We run customer service for a chain of shops and showrooms. We need a small indoor greeting and guide robot that meets customers, connects them to remote staff and shows them where goods are.

1. Volume is 3,000 a year. It is a middle-priced product: cost matters, but it stands in front of customers.
2. Size: at most 400 mm wide and long and 700 mm high. It turns on the spot within a 420 mm circle.
3. Mass: at most 8 kg. One person lifts it, often by its head.
4. It has a friendly face on one side and a video picture at least 130 mm wide on the other. It turns from one to the other within 3 seconds.
5. From 1.5 m away it sees the face of a standing adult, up to 1.7 m above the floor. Customers can call staff, hear them and be heard.
6. It marks goods with a visible spot, on shelves 0.2 to 1.4 m high, from 2 m away. The spot reaches children's eyes: class 1 to IEC 60825-1.
7. It travels at 0.25 m/s or more on hard indoor floors, and crosses square-edged strips 5 mm high from standstill.
8. A touch of 5 N at the front stops it. It never drives off a stair.
9. It runs four hours between charges at an average load of 15 W, and recharges overnight.
10. It uses our existing dock: 24 V DC, 2 A. Two sprung contacts, 84 mm apart, press upward, working from 9 to 15 mm above the floor. They land 45 to 50 mm behind the robot's front edge. Two 38 kHz infrared beams meet on the dock's centre line.
11. Shop staff change the battery and a worn drive unit with a screwdriver, without opening the upper body.

# The design

## What the brief asks of the base

I plan for 6.8 kg, or 67 N, with the centre of mass about 182 mm up and 1.4 mm ahead of the wheel axle. Both positions are estimates until a robot is weighed.

- **Setting off.** A ramp of 1.5 m/s² needs 6.8 × 1.5 = 10 N, plus about 2 N of rolling drag.
- **Lifting by the head.** With a factor of 3 for a jerk, 200 N passes through the neck, or 50 N on each of four screws.
- **Stairs.** At 1.5 m/s², stopping from the drives' full 0.30 m/s takes 0.30² / 3 = 30 mm, and from 0.25 m/s 0.25² / 3 = 21 mm.

## Turning in a small circle

| Choice | Taken | Rejected | Why it loses |
|---|---|---|---|
| Supports | Two drive wheels on the centre line, a caster ahead and one behind | Drive wheels and one rear caster | The axle must sit 28 mm ahead of the mass centre just to brake without nodding. With as much again in hand, the rear corners sweep about 460 mm |
| Showing face or screen | Fixed head; the robot turns | Head on a turntable | It needs another motor and bearing, and twists six leads in the neck |
| Rear caster | Sprung | Rigid | A slight hollow leaves the drive wheels on their arm springs: 22 N together, 13 N of grip at a friction of 0.6, against 12 N needed |
| Upper structure | Folded steel frame | Load-bearing shells | The back could not come off without propping up the head |

The base is a rounded square, 340 mm wide, and sweeps about 373 mm. The wheels are 230 mm apart. At 0.30 m/s, half a turn takes 1.2 s, plus 0.2 s for the ramps.

## Keeping weight on the drive wheels

The rear caster's spring gives 16 N at rest and 25 N at its 5 mm stop. The front caster then carries (16 × 135 + 67 × 1.4) / 115 = 20 N, which leaves 31 N on the drive wheels. The nose would lift at about 2.25 / (6.8 × 0.182) = 1.8 m/s², and at about 1.56 when the casters trail the other way. The controller therefore ramps at 1.5 at most. In the second case that leaves only 4% on an estimated centre of mass, so the ramp has to be worked out anew once a robot is weighed. A stronger spring would take grip from the wheels.

Each wheel sits on a 70 mm arm that can drop 15 degrees, or 18 mm. A tension spring pulls 27 N on a 29 mm lever, so 11 N at the wheel. That is less than the wheel carries, so on flat floor the arm rests on its upper stop. A switch stops the drive when a wheel hangs.

## Drive: needed and given

A brushed 12 V motor at 5,000 rpm drives four spur stages, 27 × 38/17 = 60:1, at an assumed efficiency of 0.8.

| Item | Needed | Given |
|---|---|---|
| Wheel speed | 68 rpm for 0.25 m/s | 83 rpm, 0.30 m/s |
| Push, both wheels | 12 N on the ramp | 14 N rated, 36 N peak |
| Last gear pair | 0.63 N m / 15.2 mm = 41 N at peak | About 26 MPa at the root of the nylon pinion |
| Wheel hub, ABS | 0.63 N m at peak, on two flats 4 mm wide | 630 / (2/3 × 2² × 10) = 24 MPa with 10 mm of grip; 7 mm would see 34, close to the 40 or so at which ABS yields |
| Output shaft, 6 mm | 33 N on one wheel, 16.5 mm outside the bearing | 26 MPa from the weight, about 40 with the drive's peak push and torque |
| Outer 686 bearing | 59 N from the weight, about 80 N with the drive's push and the gear's | Rated for several hundred newtons |
| Pointer tilt | A few grams | 0.07 N m rated from a micro servo |

The output shaft runs in two ball bearings. The caster forks turn on two 688 bearings each, on a 10 mm steel stem guided by polymer bushes. All eight bearings, of shafts and casters, are sealed, as floor dust would get into open ones.

## Touching people, and stopping at stairs

The front half of the rim is the bumper. It stands about 5 mm ahead of the belly, so a wall meets it first. Two springs preload it with about 2 N. It trips both switches after 1.4 mm, at just under 4 N, and has 4 mm of travel. The remaining 2.6 mm is no braking distance at full speed; it suits about 0.09 m/s. Three sonars ahead must slow the robot first, and a fourth watches the way back.

Six infrared sensors watch the floor. Those at the ends look 34 mm ahead of the trailing roller. From 0.30 m/s that would leave only 4 mm in hand, so the controller holds travel to 0.25 m/s, which stops in 21 mm. Just after a reversal, until the casters have swung round, the sensors see only 14 mm ahead of the leading roller. Until then the controller holds travel to 0.15 m/s, which stops in 0.15² / 3 = 8 mm. Sensors and controller must then answer within 6 / 0.15 = 40 ms.

Nothing watches the floor behind the wheels. When the robot backs toward an edge at a sharp slant, a wheel can go over before the rear sensors see it. Two more sensors are needed there; the model doesn't have them yet.

## Face, screen and pointer

The camera sits at 480 mm and sees 46 degrees upward; a face 1.7 m high at 1.5 m needs 39. The 7 inch display leans back 35 degrees behind a smoked window in the crown. The laser tilts from 10 degrees down to 30 up, which at 2 m covers 0.13 to 1.63 m. The robot itself aims it sideways. I choose a 0.39 mW class 1 module. That is the very limit of the class, so its maker must show that tolerance, heat or a driver fault never takes it higher; otherwise a weaker one is needed.

Camera, pointer and display share one moulded carrier bolted to the neck. Nine microphones listen through ducts in the crown, each behind a membrane against dust and drips. The speakers are in the back.

## Pieces, at 3,000 a year

This volume pays for moulds but not for press tools on large sheet parts.

| Family | Material | Process | What it asks of the shape |
|---|---|---|---|
| Shells, rims, chassis, head carrier, wheels | ABS; the chest in a translucent grade | Injection moulding | 2.5 mm main walls, draft, stepped seams |
| Eyes, smile, bow tie, windows, ring | PC | Injection moulding | Flush inlays with a cemented flange behind |
| Gear arms, lids, caster forks | PA6-GF30 | Injection moulding | Bearing seats moulded in |
| Gears | Acetal and PA6 | Injection moulding | Recesses where a section is thick |
| Tyres | TPU | Moulded over the wheels | A rib on the rim to lock them |
| Frame, computer tray, deck | Galvanised steel, 1.5 and 3 mm | Laser and bend | Straight bends, clinched nuts |
| Display bracket | Aluminium 5052 | Laser and bend | One flange |
| Shafts, stems, axles | Stainless steel 303 | Turning | Clip grooves; flats milled on the output shafts |
| Charging plates | Nickel-plated brass, 0.8 mm | Stamping | Tab and toe in one piece |

I buy the motors, servo, battery, computer, display, camera, laser, sensors, switches, bearings and fasteners.

## Power and leads

The pack is 14.4 V and 5 Ah: 72 Wh, or 4.8 hours at 15 W. With everything on, the 5 V supply alone gives 18.5 W, and the time falls below four hours. The charger gives 1.5 A, so 3.3 hours plus the taper. Charging with everything on takes about 43 W before losses, close to the dock's 48 W; peaks of loud sound can exceed it. The charger therefore cuts back whenever the dock's current nears 2 A, which costs only charging time.

Corner receivers find the dock. A twin receiver behind the front strip steers along the line where its beams meet.

Head leads pass a 30 mm hole in the neck. Each wheel module brings its own leads to an eight-pole plug, which meets a floating socket in the deck as the module goes in.

## Building and repairing it

1. Build the gear arms and close each into its wheel module. Press the casters together upside down, in a nest that keeps the press force off the balls.
2. Fit casters, charging plates, sensors, bumper and rims to the chassis, then the modules from below.
3. Lay on the deck with its board, plug the leads, and fit the base cover and belt.
4. Bolt on the frame, then the head.
5. Screw on the chest through the open back, and close the back.
6. Fit the battery and its door.

For service, the battery is behind two screws and each wheel module behind three, all underneath. A caster needs the upper body and the base cover off, because its upper clip lies under the cover.

## Check against the brief

| Need | Verdict |
|---|---|
| Volume and price | Processes suit 3,000 a year; not costed |
| Size, turning circle | Met: 340 × 342.5 × 606 mm against 400 × 400 × 700, 373 mm circle against 420 |
| Mass | 6.8 kg estimated; to be weighed |
| Lifting by the head | 50 N per neck screw; to be tested |
| Picture, half turn | Met by calculation: 154 mm against 130; 1.4 s against 3, or 2.5 s if the whole turn is held to 0.15 m/s |
| Seeing a face | The lens gives 46 degrees against 39; whether the 11 mm hole in the band clips its view is to be tested, and if so the hole must flare upward |
| Calls | Button, microphones and speakers fitted; sound to be tested |
| Pointing | Reach met: 0.13 to 1.63 m; class 1 still to be shown by the module's maker; how well the spot shows in shop light is to be tested |
| Speed | Met: 0.25 m/s, held there for the stairs; the drives give 0.30 |
| 5 mm square edge | **Missed.** At 4 mm the front roller needs 20 × 9.8/10 = 20 N, against 0.6 × 31 = 19 N of grip. About 4 mm is the limit |
| 5 N touch | Just under 4 N in the middle; the bumper's ends are to be tested |
| Stairs | To be tested: 13 mm in hand at 0.25 m/s, and 6 mm at the 0.15 m/s held after a reversal until the casters have swung round; how far that takes is to be tested too. **Open** when backing at a slant, until sensors are added behind the wheels |
| Four hours, overnight charge | Met by calculation at 15 W: 4.8 hours with a new pack, which is due for change at 4/4.8 = 83% of its capacity; not with everything on |
| Dock | Contact plates at 13.2 mm, 84 mm apart, 33.5 to 72.5 mm behind the front edge: met. The bumper's square lower edge, at 11 mm, may catch on contacts that rise to 15 mm, and needs sloped lead-ins there, on its front for driving on and on its back for driving off; the approach, and the current with everything on, are to be tested |
| Service | Met: two screws for the battery, three for a wheel module, all from below |

The missed edge is the price of small rollers and of a spring that holds the nose down. Before release both casters need larger rollers, sized for the whole climb, in taller forks and wider wells, and the wheels a grippier tyre: at 5 mm the wheels need a friction of 18/30 = 0.6, all they have. The climb must then be tried. Still to be worked out are the rollers' size, the room for them between the drop sensors and the charging plates, and the rear caster's travel: with the nose 5 mm up, the tail sinks 5 × 135/115 = 5.9 mm, past the spring's 5 mm stop. The model has none of this yet: it still has the small rollers, their forks and wells, and the present tyres. The bumper slides only fore and aft, so it does not feel a purely sideways touch.

design.py (build123d, millimetres) builds the pieces and their assembly, and ends with product, the parts list, where each made piece names the folder of its shop programs. Its other words: bodies: what moves as one, the first standing still; joins: how the copies of a body hold; joints: a tree, each at 0 in the pose drawn; stops: copies that meet at the end of a range; couples: gears, screws, belts and cables; followers: pushed along until they touch; rolls: how it runs on the floor; springs: their two ends; cables: drawn only; order: each copy with the way it comes from, and how far; show: about six seconds of the product at work; along: threaded on before the wire is fixed; yearly: how many are made in a year; spec: the ratings, loads, sizes and flows of such a product; drives: what moves each axis. Part 1 of 3:

FILE: design.py
"""Knee-high greeting and guide robot. It faces -y; its left is +x."""
import functools
import math

from build123d import *


# ---------------------------------------------------------------- shop sizes
WALL = 2.5
DRAFT, LEAST_DRAFT = 1, 0.6
LEAD_IN, PRESS = 0.4, 0.06  # of seats in plastic
LAP, LIP, PLAY = 3, 1.2, 0.2  # stepped seams: height, outer lip, clearance
BOSS, PILOT, PILOT_DEPTH, CLEAR = 6.5, 2.3, 9, 3.4  # for 2.9 thread-forming screws
SMALL_BOSS, SMALL_PILOT = 5, 1.7  # for 2.2 thread-forming screws
GLUE, FLANGE, FLANGE_T = 0.1, 2.5, 1.3  # inlays: bond line, and the flange behind the shell
FLANGE_MID = WALL + GLUE + FLANGE_T / 2
SHEET, BEND_R = 1.5, 1.5
PCB = 1.6
STANDOFF_D = 4.2
CLINCH = {3: (4.2, 6.3, 1.5), 4: (5.4, 7.9, 2)}  # self-clinching nuts: hole, body, height

# ---------------------------------------------------------------- outside
PLAN = (170, 115, 330)  # rim from above: half width, corner radius, side radius
SHOULDER_PLAN = (164, 140, 215)
RIM_LOW, RIM_TOP, RIM_ROUND, RIM_DRAFT = 11, 35, 4, 2
COVER_LOW, COVER_TOP, COVER_INSET, SHOULDER_R = 45, 118, 4, 8
COVER_OPENING = 236
TRIM_INSET, TRIM_INNER, TRIM_GAP = 3.5, 14, 0.4
BELT_TOP, NECK_Z, HEAD_LOW, BAND_LOW, BAND_TOP, HEIGHT = 153, 328, 321, 471, 488, 606
BODY = ((154.5, 110), (156.5, COVER_TOP), (164, BELT_TOP), (167, 188), (151, 250), (127, 301), (111, NECK_Z), (101, 344))
FACE = ((97, 317), (107.4, NECK_Z), (136, 369), (153, 420), (158, BAND_LOW), (158.3, 483))
CROWN = ((157, 482), (155, BAND_TOP), (143, 515), (119, 549), (66, 591), (0, HEIGHT))
BAND_Z = (BAND_LOW + BAND_TOP) / 2
EYE_X, EYE_Z, EYE_H, EYE_W = 64.5, 435, 41, 8.5
SMILE_Z, SMILE_W, SMILE_RISE, SMILE_T = 379, 50, 6, 3.5
BOW_Z, KNOT_D, WING_X, WING_H = 313, 19, (13.5, 51), (14, 20)
BADGE_Z, RING_D, BADGE_D = 259, 41, 34
VENT_Z, VENT_H, VENT_W = 308, 28, 18
SONAR_Z, SONAR_D, SONAR_PITCH = 134, 10, 17
SONAR_ANGLES = (-41, 0, 41, 180)  # the last pair watches the way back
LIGHT_Z, LIGHT_ARC, LIGHT_COUNT = (144, 152), 170, 28  # the strip of lamps that lights the chest's lower edge
STRIP_W, STRIP_H, CORNER_W, CORNER_H, CORNER_ANGLES = 182, 7, 80, 16, (-45, 45)
LENS_D, BEAM_Z, BEAM_SLOT = 11, 480, (9, 14)
BAND_KEYS, KEY_W = (90, 180, 270), 8  # the band fits the crown one way only
VISOR_W, VISOR_Z, VISOR_TILT = 156, (508, 575), 35  # window of the display at the back of the crown
SPEAKERS, SPEAKER_D, SPEAKER_Y, SPEAKER_EARS = ((40, 222), (-40, 222)), 40, 135, 53
ROCKER_Z, ROCKER_Y, ROCKER_CUTOUT = 188, 161.5, (19, 12.7)  # main switch, sunk in the back

# ---------------------------------------------------------------- wheel modules
WHEEL_D, WHEEL_W, TRACK, HUB_D, LUGS = 70, 20, 230, 60, 24
AXLE_Z = WHEEL_D / 2
FINE, COARSE = (0.5, 16, 48), (0.8, 17, 38)  # module, pinion, wheel: three fine stages, one coarse
SHIFT, BACKLASH = 0.3, 0.1
FINE_STEP, COARSE_STEP = (m * (a + b) / 2 for m, a, b in (FINE, COARSE))
PINS_X = [COARSE_STEP + k * FINE_STEP for k in (2, 1, 0)]
ARM = COARSE_STEP + 3 * FINE_STEP  # the arm swings about its motor's axis
RATIO = (FINE[2] / FINE[1]) ** 3 * COARSE[2] / COARSE[1]
MOTOR_RPM, MOTOR_TORQUE, MOTOR_PEAK, EFFICIENCY = 5000, 0.005, 0.013, 0.8  # N m; the peak at the bridge's limit of 0.7 A
GEAR_W, PINION_W, COARSE_W, GEAR_RISE = 3.5, 4.5, 7.5, 4.2
GEARS_Z = [3 + k * GEAR_RISE for k in range(3)]
CASE_X, CASE_R, CASE_WALL, CASE_FLOOR, CASE_H, LID_T, CASE_LAP = 103, 19, 2.2, 2, 23, 3, 1.2
LID_SCREWS = [(x, s * 14.6) for x in (30, 62) for s in (1, -1)]
PIN_D, PIN_SEAT, PIN_L, PIN_Z = 2.5, 2.55, 24, 1
MOTOR_D, MOTOR_L, MOTOR_SHAFT, MOTOR_BOSS = 24.4, 31, 2, 6.4  # size 370
MOTOR_SCREWS = [(0, 8.5), (0, -8.5)]
SHAFT_D, COLLAR_D, BEARING_D, BEARING_W = 6, 8, 13, 5  # bearing 686
SHAFT_END, WHEEL_SEAT, GEAR_SEAT, WHEEL_FLATS, GEAR_FLATS, SHAFT_TAP = -15, -3, 13, 4.5, 6.6, 8
OUTPUT_WEB = GEARS_Z[2] + GEAR_W + 0.6 - GEAR_SEAT
SLEEVE_D, TRUNNION_D = 29, 10
SLEEVE_RIB_R, SLEEVE_RIB_GAP = SLEEVE_D / 2 + 2.2, 0.6  # the ribs that keep the arm in its well: their reach, and their end play to the drafted wall
LEVER_W, LEVER_T, LEVER_H, HOOK_H, ARM_DROP = 8, 4, 33, 29, 15
WELL = (69.5, 128.5, -39, 92.5)  # wheel opening: x0, x1, y0, y1
LOW_ROOF, ANCHOR_Y, ANCHOR_D, ANCHOR_TOP, WASHER = 58, -2, 7, 69.5, (9, 3.2, 0.8)
HOUSING_SCREWS, EAR_W, EAR_T = ((60, 20), (112, -48.5), (100, 102)), 11, 4
MODULE_SCREWS, MODULE_ENDS = ((59.5, -20), (59.5, 86), (138.5, 42)), (65, 140)  # x of trunnion and motor
DECK_PEG = (116, 0)
LEVER_X = CASE_X - CASE_H + LEVER_T / 2
ARM_WIRE = 1.2
HOOK_Y = (ANCHOR_Y - ANCHOR_D / 2 - ARM_WIRE, ARM + 0.5)  # the backs of the hooks: behind the far side of the post, and in the lever's hole
# Wound open, so without initial tension; its lengths are over the hooks. 27 N at the lever are 11 N at the wheel:
# under the 14 N that the wheel carries at least, so that the arm rests on its upper stop.
ARM_SPRING = dict(wire=ARM_WIRE, outer=9.5, active_coils=28, free_length=57, fitted_length=HOOK_Y[1] - HOOK_Y[0])
SWITCH_BODY, SWITCH_HOLES = (19.8, 10.2, 6.4), ((4.75, 7.3), (-4.75, 7.3))
SWITCH_OUT, SWITCH_STROKE, SWITCH_TRIP = 7.5, 7, 1
SWITCH_COMMON, SWITCH_NO, SWITCH_NC = -8, 0, 8  # x of its terminals: common, normally open, normally closed
DROP_SWITCH_Z, DROP_PRESS = LOW_ROOF + 2, 6.3  # the lever holds the switch shut until the wheel has dropped 14 of its 18
DROP_SWITCH_Y = ARM + LEVER_W / 2 + SWITCH_OUT - DROP_PRESS
MODULE_PLUG, MODULE_PLUG_Z, PLUG_NOSE, PLUG_EARS = (98, 58), LOW_ROOF + 3, (7, 15), ((0, 15), (0, -15))  # it meets its socket in the deck as the module goes in

# ---------------------------------------------------------------- casters
CASTER_Y, TRAIL, ROLLER_D, ROLLER_W, ROLLER_AXLE = 125, 10, 28, 20, 3
AXLE_HOLE, AXLE_L, AXLE_GROOVE_AT, AXLE_GROOVE_W = 3.1, 33, 14.3, 0.7
AXLE_CLIP = (2.3, 6, 0.6)  # E-clip DIN 6799 2.3: groove, outside, thickness
FORK_D, FORK_LOW, FORK_TOP, FORK_GAP, CHEEK_T = 48, 32, 44, 21.6, 3.2
SWIVEL_BORE, SWIVEL_D, SWIVEL_W = 8, 16, 5  # bearing 688
JOURNAL_D = SWIVEL_BORE + 0.005  # k5: the load turns with the fork, so the inner rings sit tight
STEM_D, STEM_LAND, BUSH_D, BUSH_L = 10, 1.5, 12, 8
FORK_CLIP, STEM_CLIP, GROOVE_PLAY = (6, 12, 0.7), (8, 16, 1), 0.05  # E-clips DIN 6799 6 and 8
CASTER_WELL, SOCKET_D, SOCKET_TOP, GUSSET_H = 51.5, 16.5, 103, 22
CASTER_TRAVEL = 5  # on that stop the rear rim still clears the floor by 3.5, whichever way the roller trails
FORK_GROOVE = FORK_LOW - PLAY - FORK_CLIP[2] - GROOVE_PLAY - FORK_TOP
STEM_END_PLAY = 0.5  # between the tower's top and the upper clip; a caster that hangs drops so far
STEM_GROOVES = (STEM_LAND, SOCKET_TOP + STEM_END_PLAY - FORK_TOP)
STEM_ENDS = (FORK_GROOVE - STEM_LAND, STEM_GROOVES[1] + STEM_CLIP[2] + GROOVE_PLAY + STEM_LAND)
THRUST_Z = FORK_TOP + STEM_GROOVES[0] + STEM_CLIP[2]  # the stem's lower clip carries the chassis in front, the spring behind
# 16 N at rest hold the nose down with 2.3 N m (2 when backing), more than the controller's steepest ramp of 1.5 m/s2 asks;
# the 25 N at the stop outweigh the drives' rated torque. A stronger spring would take the grip off the wheels.
CASTER_SPRING = dict(wire=1.1, outer=12.8, active_coils=5, free_length=24.5, fitted_length=16)
SPRING_SEAT = THRUST_Z + CASTER_SPRING["fitted_length"]
CASTER_SOCKETS = ((-CASTER_Y, THRUST_Z, THRUST_Z), (CASTER_Y, THRUST_Z + CASTER_TRAVEL, SPRING_SEAT))  # y, the well's ceiling, the lower bush

# ---------------------------------------------------------------- chassis
FLOOR_Z, TUB_INSET = 14, 10
FLOOR_TOP = FLOOR_Z + WALL
RIM_POSTS, RIM_POST_TOP = ((58, -144), (146, -28)), COVER_LOW - WALL
RIM_HOLE, RIM_SLOT = BOSS + 0.8, BOSS + 1.5  # in the rear rim: width of holes and slots, length of the slots
BUMPER_TRAVEL, RIM_GAP, RIM_INNER = 4, 5, 12
BUMPER_LEAD = 2.5  # set forward so far, the bumper is still 1.4 ahead of the belly when it is on its stop
FINGER_Y, BUMPER_SPRING_X, BUMPER_SPRING_Z, BUMPER_SWITCH_X = -131, 74, 28, 92
BUMPER_SPRING = dict(wire=0.4, outer=6, active_coils=8, free_length=24, fitted_length=18)
# A trough holds each spring squeezed between its end wall and two lips; the bumper's finger comes down between the lips, and its ramp lifts the spring off them.
TROUGH_LIP_Y, TROUGH_SLOT, FINGER_L, FINGER_RAMP = FINGER_Y - 0.8, 4, 6, (2, 3.5)  # the ramp: depth, height
SWITCH_BOSS_H, SWITCH_GAP = 5, 0.3  # the switches trip at 1.4 of the bumper's travel, and never bottom
BUMPER_SWITCH_Y = FINGER_Y + SWITCH_GAP + SWITCH_OUT
BAY_Y, BAY, BAY_TOP, BATTERY, DOOR_LIP, DOOR_SCREW_X = -41, (79, 74), 58, (77, 72, 38), 2, 48.5
FOAM, FOAM_CORNER = (60, 30, 6), 3
PLUG_POCKET, PLUG_Y, PLUG_SCREW_X, PLUG_POLE_X = (-22, 22, -10, 22), 10, 12.5, 3.6  # XT60I connector behind the battery
CONTACT_X, CONTACT_Y, CONTACT, CONTACT_T, CONTACT_SCREW_Y = 42, -139, (16, 39), 0.8, -106
CONTACT_CORNER, CONTACT_SHOULDER, CONTACT_TAB, CONTACT_TOE = 3, 1, (4.8, 11), (8, 2.5)  # tab and toe: width, length
CONTACT_RISER, CONTACT_SLIDE = WALL + 0.1 - 2 * CONTACT_T, 3  # the plate goes up through its slots and slides forward, until its toe lies on the floor
# Drop sensors: x, y, turn. The end ones see an edge 34 before a trailing caster meets it; the side ones lead the wheels.
DROP_SENSORS = ((30, -149, 0), (-30, -149, 180), (126, -80, 90), (-126, -80, 90), (30, 149, 0), (-30, 149, 180))
DROP_BODY, DROP_EAR, DROP_Z = (14, 7), 12, 25
RECEIVER_R, RECEIVER_Z = 152, 47
# The corner receivers find the dock. The homing receiver, behind the front strip, steers along the line where the dock's two beams meet.
HOMING_Y, HOMING_SCREW, HOMING_FOOT = (-160, -154.5), (6, -146), THRUST_Z + WALL + PILOT_DEPTH
HOMING_EYE_X, HOMING_EYE_Z = 3.5, COVER_LOW + STRIP_H / 2
DECK_Z, DECK_T, DECK_POSTS, DECK_R = 75.5, 3, ((88, -96), (143, 0), (72, 116)), 12
DECK_TOP = DECK_Z + DECK_T
DECK_NOSE, DECK_NOSE_R, DECK_NOTCH = (-79, 79, -146, 0), 20, (-24, 24, -160, -108)  # the notch takes the front caster's tower and the battery's leads
BELT_SCREW_R, BELT_SCREW_ANGLES, BELT_OPENING = 136, (20, -20, 105, -105, 165, -165), 248
BOARD, BOARD_HOLES, BOARD_STANDOFF = (78, 170), [(x, y) for x in (33, -33) for y in (-79, 0, 79)], 10
BOARD_Z, BOARD_CORNER = DECK_Z + BOARD_STANDOFF, 3
WIRE_SADDLES, WIRE_SADDLE = ((20, -98, 0), (62, -86, 90), (80, 78, 90), (30, 88.5, 0)), (24, 32)  # x, y, turn; width and height inside
# Sockets of the base board: x, y and the turn of their row of pins.
SOCKETS = {
    "battery": (-15, -77, 0), "dock": (12, -77, 0), "main switch": (-14, -62, 0), "middle sonar": (0, -78, 0), "rear sonar": (0, 78, 0),
    **{f"{hand} {name}": (s * 33, y, 90) for hand, s in (("left", 1), ("right", -1))
       for name, y in (("bumper", -68), ("side drop", -57), ("receiver", -45), ("sonar", -32), ("front drop", -16),
                       ("rear drop", 47), ("wheel", 63))},
    "touch": (33, 16, 90), "light": (33, 32, 90), "presence": (-33, 16, 90), "homing": (-33, 32, 90), "computer": (15, -40, 180), "pointer": (12, 78, 0),
}
LASER_PLUS, LASER_MINUS = 2, 4  # pins 4 and 5 of the pointer's socket, from its middle

# ---------------------------------------------------------------- frame and head
FRAME_X, FOOT_SQUARE, FOOT_L, FOOT_W, TOP_L, TOP_W = 42.5, 120, 140, 26, 90, 23
NECK_PCD, NECK_HOLE = 80, 30
TAB_X, TAB_H, TAB_L = 62, 20, 24
CHEST_TABS, BACK_TABS = ((-136, 205), (-96, 295)), ((140, 175), (114, 268))  # y of the outer face, z
TRAY_Y, TRAY_Z, TRAY_H, TRAY_SCREW_PITCH = -80, 230, 120, 90  # the computer stands in the chest, so that the centre of mass lies ahead of the axle
TRAY_SCREW_Y = TRAY_Y + 12
COMPUTER, COMPUTER_HOLES, COMPUTER_STANDOFF = (72, 100), [(x, y) for x in (32, -32) for y in (46, -46)], 8
TOUCH_Y, TOUCH_SCREW_X, PRESENCE_Y, PRESENCE_SCREW = -131, 29, -98, (20, 296)
CARRIER_LOW, CARRIER_Z, BUCKET_D = HEAD_LOW + WALL, 458, 97
CARRIER_TOP = CARRIER_Z + WALL
CROWN_POSTS, CROWN_POST_Z = ((104, 50), (104, -50)), 533
MIC_D, MIC_RING, MIC_Z, MIC_SCREW_R, MIC_SOCKET, MIC_PORT = 86, 36, 592, 22, (0, -15), 0.5
DUCT_D, DUCT_BORE, GASKET_D, GASKET_HOLE, GASKET_T, GASKET_SQUEEZE = 5.5, 2, 6, 2.5, 1.5, 0.5
MEMBRANE_Z, MEMBRANE_T = MIC_Z + GASKET_T - GASKET_SQUEEZE, 0.1  # on each duct's end, and backed by the gasket: it keeps dust and drips from the microphone
DISPLAY, DISPLAY_AT, DISPLAY_HOLES = (165, 100, 8), (84, 516), [(x, y) for x in (37.5, -37.5) for y in (30, -30)]
BRACKET_W, BRACKET_FOOT, BRACKET_SCREW = 96, 20, (36, 124)
CAMERA_Y, CAMERA_SCREWS = -151, ((0, -126), (-12, -126))
POINTER_X, POINTER_Y, POINTER_Z, LASER_D, LASER_L, LASER_NOSE = 19, -140, 477.5, 6, 14, 8
CRADLE_D, STUB_D, SERVO_X, SERVO = 10, 4, 30, (17, 23.5, 8)
SPLINE_D, SPLINE_ROOT, SPLINE_TEETH = 3.9, 3.3, 15  # the 15-tooth spline of sub-micro servos
SERVO_SCREWS = ((38.5, -117.5), (50.5, -130))

SIDES = (1, -1)
UP = (Align.CENTER, Align.CENTER, Align.MIN)
ALONG_Y = Plane((0, 0, 0), x_dir=(-1, 0, 0), z_dir=(0, 1, 0))  # sketches face backward; heights are y


# ================================================================ features
def pair(*places):
    """The places, and their mirror images on the right side."""
    return [(s * x, y) for s in SIDES for x, y in places]


def round_about(r, angles):
    """Places on a circle, by their angle from straight ahead."""
    return [(r * math.sin(math.radians(a)), -r * math.cos(math.radians(a))) for a in angles]


def lean(height, angle=DRAFT):
    return abs(height) * math.tan(math.radians(angle))


def rods(places, z0, z1, d, mode=Mode.ADD, plane=Plane.XY):
    with Locations(*[plane.location * Pos(x, y, min(z0, z1)) for x, y in places]):
        Cylinder(d / 2, abs(z1 - z0), align=UP, mode=mode)


def holes(places, z0, z1, d, plane=Plane.XY):
    rods(places, z0, z1, d, Mode.SUBTRACT, plane)


def seats(places, mouth, floor, d):
    """Bores with a lead-in at the mouth."""
    holes(places, mouth, floor, d)
    posts(places, mouth, mouth + math.copysign(LEAD_IN, floor - mouth), d, Mode.SUBTRACT, draft=45)


def posts(places, root, tip, d, mode=Mode.ADD, plane=Plane.XY, draft=DRAFT):
    """Drafted bosses, or cored pockets; d is at the tip."""
    radii = (d / 2 + lean(tip - root, draft), d / 2)
    with Locations(*[plane.location * Pos(x, y, min(root, tip)) for x, y in places]):
        Cone(*(radii if tip > root else radii[::-1]), abs(tip - root), align=UP, mode=mode)


def drafted(sketch, root, tip, draft=DRAFT):
    """A sketch's faces, at their size at the root and drafted toward the tip."""
    solids = [Solid.extrude_taper(face, (0, 0, abs(tip - root)), draft) for face in sketch.faces()]
    return [(s if tip > root else s.mirror(Plane.XY)).translate((0, 0, root)) for s in solids]


def patch(x0, x1, y0, y1, r=0):
    with BuildSketch() as sketch:
        with Locations(((x0 + x1) / 2, (y0 + y1) / 2)):
            RectangleRounded(abs(x1 - x0), abs(y1 - y0), r) if r else Rectangle(abs(x1 - x0), abs(y1 - y0))
    return sketch.sketch


def blocks(outlines, root, tip, r=0, mode=Mode.ADD):
    """Drafted ribs, pads or pockets from rectangles (x0, x1, y0, y1)."""
    add([s for o in outlines for s in drafted(patch(*o, r), root, tip)], mode=mode)


def both(*outlines):
    return [(s * x0, s * x1, y0, y1) for s in SIDES for x0, x1, y0, y1 in outlines]


def grown(outline, by):
    x0, x1, y0, y1 = outline
    return x0 - by, x1 + by, y0 - by, y1 + by


def box(x0, x1, y0, y1, z0, z1, mode=Mode.ADD):
    with Locations(((x0 + x1) / 2, (y0 + y1) / 2, (z0 + z1) / 2)):
        Box(abs(x1 - x0), abs(y1 - y0), abs(z1 - z0), mode=mode)


def polygon(*corners):
    face = Face(Wire.make_polygon(corners))
    return face if face.normal_at().Z > 0 else -face


def turned(section, arc=360):
    """A section in (radius, height), revolved about z."""
    return [Solid.revolve(Plane.XZ * face, arc, Axis.Z) for face in section.faces()]


def folds(flanges, t=SHEET, r=BEND_R):
    """Bent flanges on a web that lies from z = 0 to t: (middle of the root, way out, width, flat length, angle, holes)."""
    for (x, y), way, width, length, angle, bores in flanges:
        up = math.copysign(1, angle)
        root = Pos(x, y, t / 2) * Rot(0, 0, way)
        pivot = Axis((0, 0, up * (r + t / 2)), (0, -up, 0))
        bend = Solid.revolve(Face.make_rect(width, t, Plane.YZ), abs(angle), pivot)
        leg = Solid.make_box(length, width, t, Plane((0, -width / 2, -t / 2)))
        for out, across, d in bores:
            leg -= Solid.make_cylinder(d / 2, 2 * t, Plane((out, across, -t)))
        add([root * bend, root * leg.rotate(pivot, abs(angle))])


# ================================================================ the skin
@functools.cache
def meridian(profile, depth=0):
    """The profile's curve, at a depth under the skin."""
    points = [Vector(p) for p in profile]
    ends = [(points[1] - points[0]).normalized(), (points[-1] - points[-2]).normalized() if points[-1].X else Vector(-1, 0)]
    curve = Edge.make_spline(points, tangents=ends, scale=False)
    if not depth:
        return curve
    return Edge.make_spline([curve @ (k / 16) + Vector(0, 0, depth).cross(curve % (k / 16)) for k in range(17)], tangents=ends, scale=False)


def radius(profile, z, depth=0):
    curve, low, high = meridian(profile, depth), 0, 1
    for _ in range(48):
        middle = (low + high) / 2
        low, high = (middle, high) if (curve @ middle).Y < z else (low, middle)
    return (curve @ low).X


def within(profile, depth, z0=0, z1=HEIGHT + 10):
    """Half section of all that lies deeper than depth, between two heights."""
    curve = meridian(profile, depth)
    low, high = curve @ 0, curve @ 1
    corners = [low, Vector(0, low.Y), Vector(0, high.Y)] + [high] * (high.X > 0.01)
    face = Face(Wire([curve, *Wire.make_polygon(corners, close=False).edges()]))
    face = face if face.normal_at().Z > 0 else -face
    return (face & patch(-1, 200, z0, z1)).face()


@functools.cache
def skin(profile, depth=0):
    return turned(within(profile, depth))[0]


def plan(inset=0, sizes=PLAN):
    """The base from above: four long arcs and four corner arcs."""
    half, corner, side = (v - inset for v in sizes)
    back = side - half
    centre = (math.sqrt(2 * (side - corner) ** 2 - back ** 2) - back) / 2
    meet = Vector(centre + back, centre).normalized() * side - Vector(back, 0)
    tip = centre + corner / math.sqrt(2)
    quarter = [Edge.make_three_point_arc((meet.X, -meet.Y), (half, 0), meet), Edge.make_three_point_arc(meet, (tip, tip), (meet.Y, meet.X))]
    return Face(Wire([edge.rotate(Axis.Z, 90 * k) for k in range(4) for edge in quarter]))


@functools.cache
def base_wall(depth=0):
    """The base cover up to its shoulder: squarish at the rim, nearly round above."""
    rows = [(plan(COVER_INSET + depth), COVER_LOW), (plan(depth, SHOULDER_PLAN), COVER_TOP - SHOULDER_R)]
    return Solid.make_loft([Pos(0, 0, z) * face.outer_wire() for face, z in rows], ruled=True)


def base_shoulder(depth=0):
    r, turns = SHOULDER_R - depth, [math.radians(a) for a in (0, 25, 45, 65, 80)]
    rows = [(depth + r * (1 - math.cos(a)), COVER_TOP - SHOULDER_R + r * math.sin(a) / math.sin(turns[-1])) for a in turns]
    return Solid.make_loft([Pos(0, 0, z) * plan(inset, SHOULDER_PLAN).outer_wire() for inset, z in rows])


def outward(outline, angle=0, reach=230):
    """An outline in (x, z), drawn out from the axis straight ahead and turned about it."""
    return [Solid.extrude(Plane.XZ.offset(20) * face, (0, -reach, 0)).rotate(Axis.Z, angle) for face in outline.faces()]


def tapered(outline, root, reach=40):
    """An outline in (x, z), at its size so far ahead of the axis, and drawn on from there with draft."""
    return [Plane.XZ.location * solid for solid in drafted(outline, root, root + reach, LEAST_DRAFT)]


def inlay(body, window, flange):
    """A lens that fills a window of a shell flush, with a flange that is cemented behind it. body(depth) is the shell's skin."""
    with BuildPart() as lens:
        add(window)
        add(body(0), mode=Mode.INTERSECT)
        add(body(WALL + FLANGE_T / 2), mode=Mode.SUBTRACT)
        with BuildPart():
            add(flange)
            add(body(WALL + GLUE), mode=Mode.INTERSECT)
            add(body(WALL + GLUE + FLANGE_T), mode=Mode.SUBTRACT)
    return lens.part


def slot(z, width, height, x=0):
    with BuildSketch() as sketch:
        with Locations((x, z)):
            SlotOverall(height, width, rotation=90) if height > width else Circle(width / 2)
    return sketch.sketch


def eye_outline(more=0):
    return patch(*grown((EYE_X - EYE_W / 2, EYE_X + EYE_W / 2, EYE_Z - EYE_H / 2, EYE_Z + EYE_H / 2), more), 3 + more)


def smile_outline(more=0):
    with BuildSketch() as sketch:
        SlotArc(Edge.make_three_point_arc((-SMILE_W / 2, SMILE_Z + SMILE_RISE), (0, SMILE_Z), (SMILE_W / 2, SMILE_Z + SMILE_RISE)), SMILE_T + 2 * more)
    return sketch.sketch


def bow_outline(more=0):
    (x0, x1), (h0, h1) = (WING_X[0] - more, WING_X[1] + more), (h / 2 + more for h in WING_H)
    with BuildSketch() as sketch:
        add([polygon((s * x0, BOW_Z - h0), (s * x1, BOW_Z - h1), (s * x1, BOW_Z + h1), (s * x0, BOW_Z + h0)) for s in SIDES])
        fillet(sketch.vertices(), 6)
        add(slot(BOW_Z, KNOT_D + 2 * more, 0))
    return sketch.sketch


def base_notch(width, height, r, more=0, foot=1):
    """A window that is open toward the base cover's lower edge."""
    low, high = ((width / 2 + more - z / 3, COVER_LOW + z) for z in (-foot, height + more))
    with BuildSketch() as sketch:
        add(polygon((-low[0], low[1]), low, high, (-high[0], high[1])))
        fillet(sketch.vertices().group_by(Axis.Y)[-1], r + more)
    return sketch.sketch


VISOR_VIEW = Plane((0, *DISPLAY_AT), x_dir=(-1, 0, 0), z_dir=(0, math.cos(math.radians(VISOR_TILT)), math.sin(math.radians(VISOR_TILT))))


def visor_prism(more=0):
    """What the display looks through, in the display's own frame."""
    low, high = (VISOR_VIEW.to_local_coords(Vector(0, radius(CROWN, z), z)).Y for z in VISOR_Z)
    return Solid.extrude(patch(*grown((-VISOR_W / 2, VISOR_W / 2, low, high), more), 16 + more).face(), (0, 0, 100)).translate((0, 0, -10))


def face_prisms():
    eye = outward(eye_outline())[0]
    return [eye, eye.mirror(Plane.YZ), *outward(smile_outline())]


def band_prisms():
    return outward(slot(BAND_Z, LENS_D, 0) + slot(BEAM_Z, *BEAM_SLOT, POINTER_X))


NECK_SCREWS = round_about(NECK_PCD / 2, (45, 135, 225, 315))
MICS = [(0, 0), *round_about(MIC_RING, range(0, 360, 45))]
MIC_SCREWS = round_about(MIC_SCREW_R, (60, 180, 300))
BELT_SCREWS = round_about(BELT_SCREW_R, BELT_SCREW_ANGLES)
RECEIVERS = round_about(RECEIVER_R, CORNER_ANGLES)
FOOT_SCREWS = pair((FOOT_SQUARE / 2, -FOOT_SQUARE / 2), (FOOT_SQUARE / 2, FOOT_SQUARE / 2))
FRONT_POSTS = pair(*RIM_POSTS)
REAR_POSTS = [(x, -y) for x, y in FRONT_POSTS]
DROP_SCREWS = [(x + DROP_EAR * round(math.cos(math.radians(a))), y + DROP_EAR * round(math.sin(math.radians(a)))) for x, y, a in DROP_SENSORS]
BUMPER_SWITCH_SCREWS = pair(*[(BUMPER_SWITCH_X + x, BUMPER_SWITCH_Y + y) for x, y in SWITCH_HOLES])
DROP_SWITCH_SCREWS = [(LEVER_X + x, DROP_SWITCH_Y + y) for x, y in SWITCH_HOLES]
MODULE_PLUG_SCREWS = [(MODULE_PLUG[0] + x, MODULE_PLUG[1] + y) for x, y in PLUG_EARS]
SPEAKER_SCREWS = [(x + s * SPEAKER_EARS / 2, z) for x, z in SPEAKERS for s in SIDES]
CAMERA_FOOT = BAND_Z - 8
SERVO_FOOT = POINTER_Z - SERVO[2] / 2


# ================================================================ head
def make_crown():
    low, high = BAND_TOP, BAND_TOP + LAP + 1
    key = polygon(*[(radius(CROWN, z, depth), z) for z, depth in ((low, LIP / 2), (high, LIP / 2), (high, WALL - PLAY), (low, WALL - PLAY))])
    with BuildPart() as crown:
        posts(pair(*CROWN_POSTS), HEIGHT - 45, CROWN_POST_Z, BOSS)
        posts(MIC_SCREWS, HEIGHT, MIC_Z, SMALL_BOSS)
        posts(MICS, HEIGHT, MEMBRANE_Z + MEMBRANE_T, DUCT_D)  # sound ducts that press their membranes into the gaskets
        add(skin(CROWN, WALL / 2), mode=Mode.INTERSECT)
        add(turned(within(CROWN, 0, BAND_TOP) - within(CROWN, WALL) - within(CROWN, LIP, 0, BAND_TOP + LAP + PLAY)))
        add([turned(key)[0] & prism for a in BAND_KEYS for prism in outward(patch(-KEY_W / 2, KEY_W / 2, BAND_LOW, HEIGHT), a)])
        holes(pair(*CROWN_POSTS), CROWN_POST_Z, CROWN_POST_Z + 13, PILOT)
        holes(MIC_SCREWS, MIC_Z, MIC_Z + 9, SMALL_PILOT)
        holes(MICS, MIC_Z, HEIGHT + 1, DUCT_BORE)
        add(VISOR_VIEW.location * visor_prism(), mode=Mode.SUBTRACT)
    return crown.part


def visor_skin(depth):
    return skin(CROWN, depth).rotate(Axis.Z, -90).moved(VISOR_VIEW.location.inverse())


def make_visor():
    with BuildPart() as visor:
        add(inlay(visor_skin, visor_prism(-GLUE), visor_prism(FLANGE)))
        add(visor_prism(-WALL) & visor_skin(WALL - 0.3), mode=Mode.SUBTRACT)
    return visor.part


def band_ring():
    low, top, tip = radius(FACE, BAND_LOW), radius(CROWN, BAND_TOP), BAND_TOP + LAP
    step, root, mouth = BAND_LOW + LAP + PLAY, (KEY_W + PLAY) / 2, (KEY_W + PLAY) / 2 + 2 * LEAD_IN
    notch = polygon((-root, BAND_TOP), (root, BAND_TOP), (mouth, tip + 1), (-mouth, tip + 1))
    with BuildPart() as ring:
        with BuildSketch(Plane.XZ):
            with BuildLine():
                ThreePointArc((low, BAND_LOW), ((low + top) / 2 + 0.5, BAND_Z), (top, BAND_TOP))
                Polyline((top, BAND_TOP), (radius(CROWN, BAND_TOP, LIP + PLAY), BAND_TOP), (radius(CROWN, tip, LIP + PLAY), tip),
                         (radius(CROWN, tip, WALL + 0.3), tip), (low - 3.2, step), (low - LIP - 0.1, step), (low - LIP, BAND_LOW), (low, BAND_LOW))
            make_face()
        revolve(axis=Axis.Z)
        add([p for a in BAND_KEYS for p in outward(notch, a)], mode=Mode.SUBTRACT)  # for the crown's keys
    return ring.part


def make_band():
    with BuildPart() as band:
        add(band_ring())
        add(band_prisms(), mode=Mode.SUBTRACT)  # camera and pointer look out here
    return band.part


def face_bowl():
    inner, outer = radius(FACE, BAND_LOW, WALL), radius(FACE, BAND_LOW, LIP + PLAY)
    tongue = polygon((inner, BAND_LOW), (outer, BAND_LOW), (outer - 0.3, BAND_LOW + LAP), (inner + 0.05, BAND_LOW + LAP))
    rib = patch(BUCKET_D / 2 + WALL + 0.8, 125, -0.8, 0.8)
    with BuildPart() as bowl:
        with PolarLocations(0, 8, start_angle=22.5):
            add(drafted(rib, CARRIER_LOW - 1, CARRIER_LOW + 8))  # the ribs' inner ends centre the head carrier
        add(skin(FACE, WALL / 2), mode=Mode.INTERSECT)
        add(turned(within(FACE, 0, HEAD_LOW, BAND_LOW) - within(FACE, WALL, CARRIER_LOW) + tongue))
        holes([(0, 0)], HEAD_LOW, CARRIER_LOW, NECK_HOLE)
        holes(NECK_SCREWS, HEAD_LOW, CARRIER_LOW, 4.5)
        box(POINTER_X - BEAM_SLOT[0] / 2, POINTER_X + BEAM_SLOT[0] / 2, -200, -100, BAND_LOW + 1, BAND_TOP, Mode.SUBTRACT)  # lets the lowered beam out
    return bowl.part


def make_face_shell():
    with BuildPart() as shell:
        add(face_bowl())
        add(face_prisms(), mode=Mode.SUBTRACT)
    return shell.part


face_skin = functools.partial(skin, FACE)


def make_left_eye():
    return inlay(face_skin, tapered(eye_outline(-GLUE), 130), outward(eye_outline(FLANGE)))


def make_right_eye():
    with BuildPart() as eye:
        add(mirror(make_left_eye(), Plane.YZ, mode=Mode.PRIVATE))
    return eye.part


def make_smile():
    return inlay(face_skin, outward(smile_outline(-GLUE)), outward(smile_outline(FLANGE)))


def make_head_carrier():
    """A bucket that stands on the neck, with a deck for camera, pointer and display, and posts for the crown."""
    crown_posts, bracket = pair(*CROWN_POSTS), pair(BRACKET_SCREW)
    pivot_x = POINTER_X - CRADLE_D / 2 - 0.3
    with BuildSketch() as deck:
        RectangleRounded(232, 134, 16)
        add([patch(-22, 58, -147, 0, 8), patch(-BRACKET_W / 2, BRACKET_W / 2, 0, 136, 8)])
        Circle(149, mode=Mode.INTERSECT)
    with BuildPart() as carrier:
        extrude(Pos(0, 0, CARRIER_Z) * deck.sketch, WALL)
        posts([(0, 0)], CARRIER_Z, CARRIER_LOW, BUCKET_D + 2 * WALL, draft=3)
        blocks([(-0.9, 0.9, -140, 130), (-112, 112, -0.9, 0.9)], CARRIER_Z, CARRIER_Z - 10)
        posts([(0, 0)], CARRIER_TOP, CARRIER_LOW + WALL, BUCKET_D + 0.3, Mode.SUBTRACT, draft=3)
        posts(NECK_SCREWS, CARRIER_LOW + WALL, CARRIER_LOW + 9, 9.5)
        holes(NECK_SCREWS, CARRIER_LOW + 3, CARRIER_LOW + 9, 5)  # heat-set inserts M4
        holes(NECK_SCREWS, CARRIER_LOW, CARRIER_LOW + 3, 4.3)
        holes([(0, 0)], CARRIER_LOW, CARRIER_LOW + WALL, NECK_HOLE)
        posts(crown_posts, CARRIER_TOP, CROWN_POST_Z, 11.5)
        posts(crown_posts, CARRIER_Z, CROWN_POST_Z - WALL, 7.5, Mode.SUBTRACT)
        holes(crown_posts, CROWN_POST_Z - WALL, CROWN_POST_Z, CLEAR)
        posts(bracket, CARRIER_Z, CARRIER_Z - 7, BOSS)
        holes(bracket, CARRIER_Z - 7, CARRIER_TOP, PILOT)
        for places, top in ((CAMERA_SCREWS, CAMERA_FOOT), (SERVO_SCREWS, SERVO_FOOT)):
            posts(places, CARRIER_TOP, top, SMALL_BOSS)
            holes(places, CARRIER_TOP, top, SMALL_PILOT)
        blocks([(SERVO_X + 2, SERVO_X + 4, POINTER_Y - 2, POINTER_Y + 14)], CARRIER_TOP, SERVO_FOOT)
        blocks([(pivot_x - 3, pivot_x, POINTER_Y - 5.5, POINTER_Y + 5.5)], CARRIER_TOP, POINTER_Z + 2.5)
        with BuildSketch(Plane.YZ.offset(pivot_x - 4)):
            add(slot(POINTER_Z + 3, STUB_D + PLAY, 6 + STUB_D + PLAY, POINTER_Y))
        extrude(amount=5, mode=Mode.SUBTRACT)
    return carrier.part


def servo_spline(more=0):
    step = 180 / SPLINE_TEETH
    return polygon(*[round_about(((SPLINE_D, SPLINE_ROOT)[k % 2] + more) / 2, [k * step])[0] for k in range(2 * SPLINE_TEETH)])


def cradle_barrel():
    half, hub = CRADLE_D / 2, SERVO_X - POINTER_X - 1
    with BuildPart() as barrel:
        posts([(0, 0)], half, -half, CRADLE_D - 0.3)
        posts([(0, 0)], half, hub, 7)
        rods([(0, 0)], -half, -half - 4, STUB_D)
        extrude(Pos(0, 0, hub) * servo_spline(-PRESS), -4.5, mode=Mode.SUBTRACT)
        posts([(0, 0)], hub, hub - LEAD_IN, SPLINE_ROOT, Mode.SUBTRACT, draft=45)
    return barrel.part


def make_pointer_cradle():
    """Sits on the servo's spline and holds the laser across its axis."""
    with BuildPart() as cradle:
        add(cradle_barrel())
        holes([(0, 0)], -CRADLE_D, CRADLE_D, LASER_D + GLUE, Plane.YZ)
    return cradle.part


BRACKET_PLANE = VISOR_VIEW.offset(-DISPLAY[2] - SHEET)


def display_bracket_blank():
    """Web and flanges of the display bracket, in the plane of the display's back."""
    tilt = math.radians(VISOR_TILT)
    centre = BRACKET_PLANE.from_local_coords((0, 0, SHEET + BEND_R))
    root = (CARRIER_TOP + SHEET + BEND_R - centre.Z) / math.cos(tilt)
    foot_y = centre.Y - root * math.sin(tilt)
    with BuildSketch() as web:
        add(patch(-BRACKET_W / 2, BRACKET_W / 2, root, 38))
        fillet(web.vertices().group_by(Axis.Y)[-1], 5)
        RectangleRounded(50, 44, 6, mode=Mode.SUBTRACT)
        with Locations(*DISPLAY_HOLES):
            Circle(CLEAR / 2, mode=Mode.SUBTRACT)
    return web.sketch, [((0, root), -90, BRACKET_W, BRACKET_FOOT, 90 - VISOR_TILT, [(BRACKET_SCREW[1] - foot_y, s * BRACKET_SCREW[0], CLEAR) for s in SIDES])]


def bent(web, flanges, t=SHEET, r=BEND_R):
    with BuildPart() as piece:
        extrude(web, t)
        folds(flanges, t, r)
    return piece.part


def make_display_bracket():
    return bent(*display_bracket_blank())


def make_microphone_board():
    """Hangs with its parts down."""
    with BuildPart() as board:
        Cylinder(MIC_D / 2, PCB, align=UP)
        holes(MIC_SCREWS, 0, PCB, 2.4)
        holes(MICS, 0, PCB, MIC_PORT)
    return board.part


def make_microphone_gasket():
    """Closed-cell foam that seals a microphone's port to its duct."""
    with BuildPart() as gasket:
        Cylinder(GASKET_D / 2, GASKET_T, align=UP)
        holes([(0, 0)], 0, GASKET_T, GASKET_HOLE)
    return gasket.part


# ================================================================ body
BELT_TONGUE_R = 162.5


def body_half(back):
    """One half of the pear-shaped trunk, with its stepped seams."""
    section = within(BODY, 0, BELT_TOP, NECK_Z) - within(BODY, WALL) - patch(0, BELT_TONGUE_R + PLAY, 0, BELT_TOP + LAP + PLAY)
    lap = math.degrees(LAP / BELT_TONGUE_R)
    with BuildPart() as half:
        add([s.rotate(Axis.Z, 0 if back else 180) for s in turned(section, 180)])
        if back:
            rebate = turned(within(BODY, LIP) - within(BODY, 2 * WALL), 2.2 * lap)[0]
            add([rebate.rotate(Axis.Z, a - 1.1 * lap) for a in (0, 180)], mode=Mode.SUBTRACT)
        else:
            tongue = turned(section & within(BODY, LIP + PLAY, BELT_TOP + 2 * LAP, VENT_Z - VENT_H / 2 - 2), lap)[0]
            add([tongue, tongue.rotate(Axis.Z, 180 - lap)])
        add([p for a in (90, -90) for p in outward(slot(VENT_Z, VENT_W, VENT_H), a)], mode=Mode.SUBTRACT)
    return half.part


CHEST_BOSSES = [*[(pair((TAB_X, z)), y) for y, z in CHEST_TABS], (pair((TOUCH_SCREW_X, BADGE_Z)), TOUCH_Y), (pair(PRESENCE_SCREW), PRESENCE_Y)]


def make_chest_shell():
    """Translucent blue; the lamps in the belt shine up into it."""
    with BuildPart() as chest:
        for places, y in CHEST_BOSSES:
            posts(places, y - 32, y, BOSS, plane=ALONG_Y)
        add(skin(BODY, WALL / 2), mode=Mode.INTERSECT)
        add(body_half(back=False))
        for places, y in CHEST_BOSSES:
            x, z = places[0]
            holes(places, 1.5 - math.sqrt(radius(BODY, z, WALL) ** 2 - x ** 2), y, PILOT, ALONG_Y)
        add(outward(bow_outline() + slot(BADGE_Z, RING_D, 0)), mode=Mode.SUBTRACT)
    return chest.part


def make_back_shell():
    """Carries the speakers and the main switch."""
    with BuildSketch(ALONG_Y.offset(SPEAKER_Y)) as grille:
        for x, z in SPEAKERS:
            for row in range(-2, 3):
                with Locations((x, z + 5.5 * row)):
                    SlotOverall(2 * math.sqrt(16 ** 2 - (5.5 * row) ** 2), 2.5)
    w, h = (v / 2 for v in ROCKER_CUTOUT)
    cutout = (-w, w, ROCKER_Z - h, ROCKER_Z + h)
    with BuildPart() as back:
        add([ALONG_Y.location * s for s in drafted(patch(*grown(cutout, 4 + WALL), 5), ROCKER_Y + 10, ROCKER_Y - 2.2)])
        for y, z in BACK_TABS:
            posts(pair((TAB_X, z)), y + 30, y, 11.5, plane=ALONG_Y)
        posts(SPEAKERS, SPEAKER_Y + 35, SPEAKER_Y, SPEAKER_D, plane=ALONG_Y)
        posts(SPEAKERS, SPEAKER_Y, SPEAKER_Y + 35, SPEAKER_D - 4, Mode.SUBTRACT, ALONG_Y)
        posts(SPEAKER_SCREWS, SPEAKER_Y + 35, SPEAKER_Y, BOSS, plane=ALONG_Y)
        add(skin(BODY, WALL / 2), mode=Mode.INTERSECT)
        add(body_half(back=True))
        for y, z in BACK_TABS:
            posts(pair((TAB_X, z)), y + 30, y + WALL, 7, Mode.SUBTRACT, ALONG_Y)
            holes(pair((TAB_X, z)), y, y + WALL, CLEAR, ALONG_Y)
        for x, z in SPEAKER_SCREWS:
            holes([(x, z)], SPEAKER_Y, math.sqrt(radius(BODY, z, WALL) ** 2 - x ** 2) - 0.5, PILOT, ALONG_Y)
        extrude(grille.sketch, 40, mode=Mode.SUBTRACT)
        add([ALONG_Y.location * s for s in drafted(patch(*grown(cutout, 4), 3), ROCKER_Y + 10, ROCKER_Y)], mode=Mode.SUBTRACT)
        box(PRESS / 2 - w, w - PRESS / 2, ROCKER_Y - 8, ROCKER_Y + 1, ROCKER_Z - h, ROCKER_Z + h, Mode.SUBTRACT)
    return back.part


body_skin = functools.partial(skin, BODY)


def make_bow_tie():
    x, h = WING_X[1] + FLANGE, WING_H[1] / 2 + FLANGE - 1
    return inlay(body_skin, tapered(bow_outline(-GLUE), 96), outward(patch(-x, x, BOW_Z - h, BOW_Z + h, 6)))


def make_chest_ring():
    """Bezel of the call button, lit by the lamps of the touch key."""
    ring = slot(BADGE_Z, RING_D - 2 * GLUE, 0) - slot(BADGE_Z, BADGE_D, 0)
    return inlay(body_skin, tapered(ring, 132), outward(slot(BADGE_Z, RING_D + 2 * FLANGE, 0) - slot(BADGE_Z, BADGE_D - 2 * FLANGE, 0)))


def make_call_button():
    with BuildPart() as button:
        add(outward(slot(BADGE_Z, BADGE_D - 2 * GLUE, 0)))
        add(body_skin(0.3), mode=Mode.INTERSECT)
        add(body_skin(WALL), mode=Mode.SUBTRACT)
    return button.part


def make_side_vent():
    with BuildPart() as vent:
        add(inlay(body_skin, tapered(slot(VENT_Z, VENT_W - 2 * GLUE, VENT_H - 2 * GLUE), 106), outward(slot(VENT_Z, VENT_W + 2 * FLANGE, VENT_H + 2 * FLANGE))))
        add([p for x in (-4.5, 0, 4.5) for p in tapered(slot(VENT_Z, 2.3, 20 - abs(x), x), 134, -30)], mode=Mode.SUBTRACT)
    return vent.part


def belt_ring():
    inner = radius(BODY, BELT_TOP, WALL)
    tongue = polygon((inner, BELT_TOP), (BELT_TONGUE_R + 0.05, BELT_TOP), (BELT_TONGUE_R, BELT_TOP + LAP), (inner + 0.05, BELT_TOP + LAP))
    with BuildPart() as belt:
        add(turned(within(BODY, 0, COVER_TOP, BELT_TOP) - within(BODY, WALL, COVER_TOP + WALL) + tongue))
        posts([(0, 0)], COVER_TOP + WALL, COVER_TOP, BELT_OPENING, Mode.SUBTRACT)
        holes(BELT_SCREWS, COVER_TOP, COVER_TOP + WALL, CLEAR)
    return belt.part


def make_belt():
    with BuildPart() as belt:
        add(belt_ring())
        add([p for a in SONAR_ANGLES for s in SIDES for p in outward(slot(SONAR_Z, SONAR_D, 0, s * SONAR_PITCH / 2), a)], mode=Mode.SUBTRACT)
    return belt.part


def frame_side_blank():
    """Web and flanges of the left frame side."""
    bend = SHEET + BEND_R
    low, high, h = DECK_TOP + bend, HEAD_LOW - bend, TAB_H / 2
    (y1, z1), (y2, z2) = ((y - bend, z) for y, z in BACK_TABS)
    (y4, z4), (y3, z3) = ((y + bend, z) for y, z in CHEST_TABS)
    foot, top, root = FOOT_L / 2, TOP_L / 2, FRAME_X + bend
    with BuildSketch() as web:
        add(polygon((-foot, low), (foot, low), (foot, 135), (100, z1 - h), (y1, z1 - h), (y1, z1 + h), (100, z1 + h), (85, 200), (85, 243), (100, z2 - h),
                    (y2, z2 - h), (y2, z2 + h), (85, z2 + h), (top, z3 + h), (top, high), (-top, high), (-top, z3 + h), (y3, z3 + h), (y3, z3 - h),
                    (-80, z3 - h), (-80, 250), (-115, z4 + h), (y4, z4 + h), (y4, z4 - h), (-115, z4 - h), (-foot, 135)))
        add([patch(-50, 44, 106, 168, 12), patch(-56, 56, 186, 284, 12)], mode=Mode.SUBTRACT)
        with Locations(*[(TRAY_SCREW_Y, TRAY_Z + s * TRAY_SCREW_PITCH / 2) for s in SIDES]):
            Circle(CLEAR / 2, mode=Mode.SUBTRACT)
    neck = NECK_SCREWS[0][0]
    return web.sketch, [
        *[((y, z), 0, TAB_H, TAB_L, 90, [(TAB_X - root, 0, CLINCH[3][0])]) for y, z in ((y1, z1), (y2, z2))],
        *[((y, z), 180, TAB_H, TAB_L, 90, [(TAB_X - root, 0, CLEAR)]) for y, z in ((y3, z3), (y4, z4))],
        ((0, low), -90, FOOT_L, FOOT_W, 90, [(FOOT_SQUARE / 2 - root, s * FOOT_SQUARE / 2, 4.5) for s in SIDES]),
        ((0, high), 90, TOP_L, TOP_W, -90, [(FRAME_X - BEND_R - neck, s * neck, 4.5) for s in SIDES])]


def make_left_frame_side():
    return bent(*frame_side_blank())


def make_right_frame_side():
    with BuildPart() as side:
        add(mirror(make_left_frame_side(), Plane.YZ, mode=Mode.PRIVATE))
    return side.part

def computer_tray_blank():
    """Ties the frame sides together and carries the computer."""
    half = FRAME_X - SHEET - BEND_R
    with BuildSketch() as web:
        Rectangle(2 * half, TRAY_H)
        RectangleRounded(40, 70, 8, mode=Mode.SUBTRACT)
        with Locations(*COMPUTER_HOLES):
            Circle(STANDOFF_D / 2, mode=Mode.SUBTRACT)
    bores = [(TRAY_SCREW_Y - TRAY_Y - SHEET - BEND_R, s * TRAY_SCREW_PITCH / 2, CLINCH[3][0]) for s in SIDES]
    return web.sketch, [((half, 0), 0, TRAY_H, 16, 90, bores), ((-half, 0), 180, TRAY_H, 16, 90, bores)]


def make_computer_tray():
    return bent(*computer_tray_blank())


# ================================================================ base
STRIP, CORNER = (STRIP_W, STRIP_H, 2), (CORNER_W, CORNER_H, 9)


def cover_notches(more=0, foot=1):
    return [p for a in CORNER_ANGLES for p in outward(base_notch(*CORNER, more, foot), a)]


def make_base_cover():
    under = COVER_TOP - WALL
    with BuildPart() as cover:
        add([base_wall(), base_shoulder()])
        add([base_wall(WALL), base_shoulder(WALL)], mode=Mode.SUBTRACT)
        add(cover_notches() + outward(base_notch(*STRIP)), mode=Mode.SUBTRACT)
        posts([(0, 0)], COVER_TOP, under, COVER_OPENING, Mode.SUBTRACT)
        posts(pair(*DECK_POSTS), under, DECK_TOP, 9)
        posts(pair(*DECK_POSTS), DECK_TOP, DECK_TOP + 11, 3.2, Mode.SUBTRACT, draft=LEAST_DRAFT)
        posts(pair(*DECK_POSTS), COVER_TOP, DECK_TOP + 13, 5, Mode.SUBTRACT)
        posts(BELT_SCREWS, under, under - 6, BOSS)
        holes(BELT_SCREWS, under - 6, COVER_TOP, PILOT)
    return cover.part


def corner_wall(depth):
    return base_wall(depth).rotate(Axis.Z, 45)


def make_corner_window():
    """Passes the dock's infrared beam to the receiver behind it."""
    flange = base_notch(*CORNER, FLANGE, -GLUE) & patch(-CORNER_W / 2 + 2, CORNER_W / 2 - 2, 0, COVER_TOP)
    return inlay(corner_wall, tapered(base_notch(*CORNER, -GLUE, -GLUE), 165), outward(flange))


def make_front_strip():
    """The thin dark window between the corner windows; it passes the dock's infrared beams to the homing receiver."""
    return inlay(base_wall, tapered(base_notch(*STRIP, -GLUE, -GLUE), 146), outward(base_notch(STRIP_W - 14, STRIP_H, 2, FLANGE, -GLUE)))


def make_trim_ring():
    """The grey strip over the rim; it keeps the bumper down."""
    low, under = RIM_TOP + TRIM_GAP, RIM_POST_TOP
    lip = COVER_INSET + WALL + 0.4
    with BuildPart() as ring:
        add(drafted(plan(lip), COVER_LOW, COVER_LOW + LAP, 5))
        add(drafted(plan(lip + 1.7), COVER_LOW + LAP, COVER_LOW), mode=Mode.SUBTRACT)
        box(-200, 200, -200, -70, COVER_LOW, COVER_LOW + LAP, Mode.SUBTRACT)
        add(drafted(plan(TRIM_INSET), low, COVER_LOW))
        add(drafted(plan(TRIM_INSET + WALL), low, under), mode=Mode.SUBTRACT)
        with BuildSketch(Plane.XY.offset(under)):
            add(plan(TRIM_INNER))
            for x, y in FRONT_POSTS + REAR_POSTS:
                with Locations(Pos(x, y) * Rot(0, 0, math.degrees(math.atan2(y, x))) * Pos(8, 0)):
                    SlotCenterToCenter(16, 12, mode=Mode.SUBTRACT)
        extrude(amount=WALL, mode=Mode.SUBTRACT)
        posts(REAR_POSTS, under, RIM_TOP, 11)  # collars that clamp the rear rim
        posts(REAR_POSTS, RIM_TOP, under, BOSS + 0.4, Mode.SUBTRACT)
        holes(FRONT_POSTS + REAR_POSTS, under, COVER_LOW, CLEAR)
    return ring.part


def rim_body(depth, ahead):
    with BuildPart() as body:
        add(drafted(Pos(0, -ahead) * plan(depth), RIM_LOW, RIM_TOP - depth, RIM_DRAFT))
        fillet(body.edges().group_by(Axis.Z)[-1], RIM_ROUND - depth)
    return body.part


def rim_half(tabs, ahead=0):
    """The front half of the black rim, with tabs that reach in from its top flange."""
    with BuildPart() as rim:
        add(rim_body(0, ahead))
        add(rim_body(WALL, ahead), mode=Mode.SUBTRACT)
        with BuildSketch(Plane.XY.offset(RIM_TOP - WALL)):
            add(plan(RIM_INNER))
            add([patch(*tab, 2) for tab in both(*tabs)], mode=Mode.SUBTRACT)
        extrude(amount=WALL, mode=Mode.SUBTRACT)
        blocks([(-200, 200, -RIM_GAP / 2 - lean(RIM_TOP - RIM_LOW), 200)], RIM_TOP, RIM_LOW, mode=Mode.SUBTRACT)
    return rim.part


RIM_TABS = [(x - 8, x + 8, y - 20, y + 8) if abs(y) > x else (x - 8, x + 20, y - 12, y + 9) for x, y in RIM_POSTS]


def make_bumper():
    under, x = RIM_TOP - WALL, BUMPER_SPRING_X
    knee = BUMPER_SPRING_Z - BUMPER_SPRING["outer"] / 2
    tip = knee - FINGER_RAMP[1]
    post, free = BOSS + 2 * lean(RIM_POST_TOP - under), BUMPER_TRAVEL + 0.6  # the chassis' lip takes a knock before the posts do
    with BuildPart() as bumper:
        add(rim_half(RIM_TABS + [(x - 12, BUMPER_SWITCH_X + 5, -165, FINGER_Y + 2), (x - 4, x + 4, -140, FINGER_Y + 13)], BUMPER_LEAD))
        blocks(both((x - WALL / 2, x + WALL / 2, FINGER_Y - FINGER_L, FINGER_Y)), under, tip)  # the fingers that press the springs
        with BuildSketch(Plane.YZ):
            add(polygon((FINGER_Y, knee), (FINGER_Y - FINGER_RAMP[0], tip), (FINGER_Y, tip)))
        extrude(amount=x + WALL, both=True, mode=Mode.SUBTRACT)
        blocks(both((BUMPER_SWITCH_X - 5, BUMPER_SWITCH_X + 4, FINGER_Y - WALL, FINGER_Y)), under, FLOOR_TOP + SWITCH_BOSS_H + 1)  # press the switches
        with BuildSketch(Plane.XY.offset(under)):
            with Locations(*[(x, y - free / 2) for x, y in FRONT_POSTS]):
                SlotOverall(free + post + 0.04, post + 0.7, rotation=90)
        extrude(amount=WALL, mode=Mode.SUBTRACT)
    return bumper.part


def make_rear_rim():
    under, (middle, end) = RIM_TOP - WALL, RIM_POSTS
    with BuildPart() as rim:
        add(rim_half(RIM_TABS))
        holes(pair(middle), under, RIM_TOP, RIM_HOLE)  # these locate it on the chassis' posts
        with BuildSketch(Plane.XY.offset(under)):
            with Locations(*pair(end)):
                SlotOverall(RIM_SLOT, RIM_HOLE)  # these take up the shrinkage across the base
        extrude(amount=WALL, mode=Mode.SUBTRACT)
    return rim.part


def housing_ears(width):
    with BuildSketch() as ears:
        for x, y in HOUSING_SCREWS:
            with Locations(Pos(x, y) * Rot(0, 0, 0 if x < WELL[0] else math.copysign(90, -y)) * Pos(4, 0)):
                SlotCenterToCenter(8, width)
    return ears.sketch


def module_outline(more):
    """The left wheel module from above, with so much room round it."""
    with BuildSketch() as outline:
        add([housing_ears(EAR_W + 2 * more), patch(*grown(WELL, WALL + 0.5 + more), 4 + WALL + more), patch(*grown((*MODULE_ENDS, ARM - 15, ARM + 15), more), 4 + more)])
    return outline.sketch


def screw_posts(places, underside, root, tip):
    """Bosses for thread-forming screws; tall ones are cored from below."""
    posts(places, root, tip, BOSS)
    holes(places, tip - PILOT_DEPTH, tip, PILOT)
    if tip > root + PILOT_DEPTH:
        posts(places, underside, tip - PILOT_DEPTH - 2, 3, Mode.SUBTRACT)


def caster_socket(y, ceiling):
    """A caster's well, solid, and the braced tower that guides its stem."""
    roof, reach = ceiling + WALL, CASTER_WELL / 2 + 1.5
    posts([(0, y)], FLOOR_TOP, roof, CASTER_WELL + 2 * WALL)
    posts([(0, y)], roof, SOCKET_TOP, SOCKET_D, draft=LEAST_DRAFT)
    for angle in (45, -45):
        rows = ((roof, patch(-reach, reach, -1, 1)), (roof + GUSSET_H, patch(-7, 7, -0.65, 0.65)))
        add(Solid.make_loft([Pos(0, y, z) * Rot(0, 0, angle) * row.wire() for z, row in rows], ruled=True))
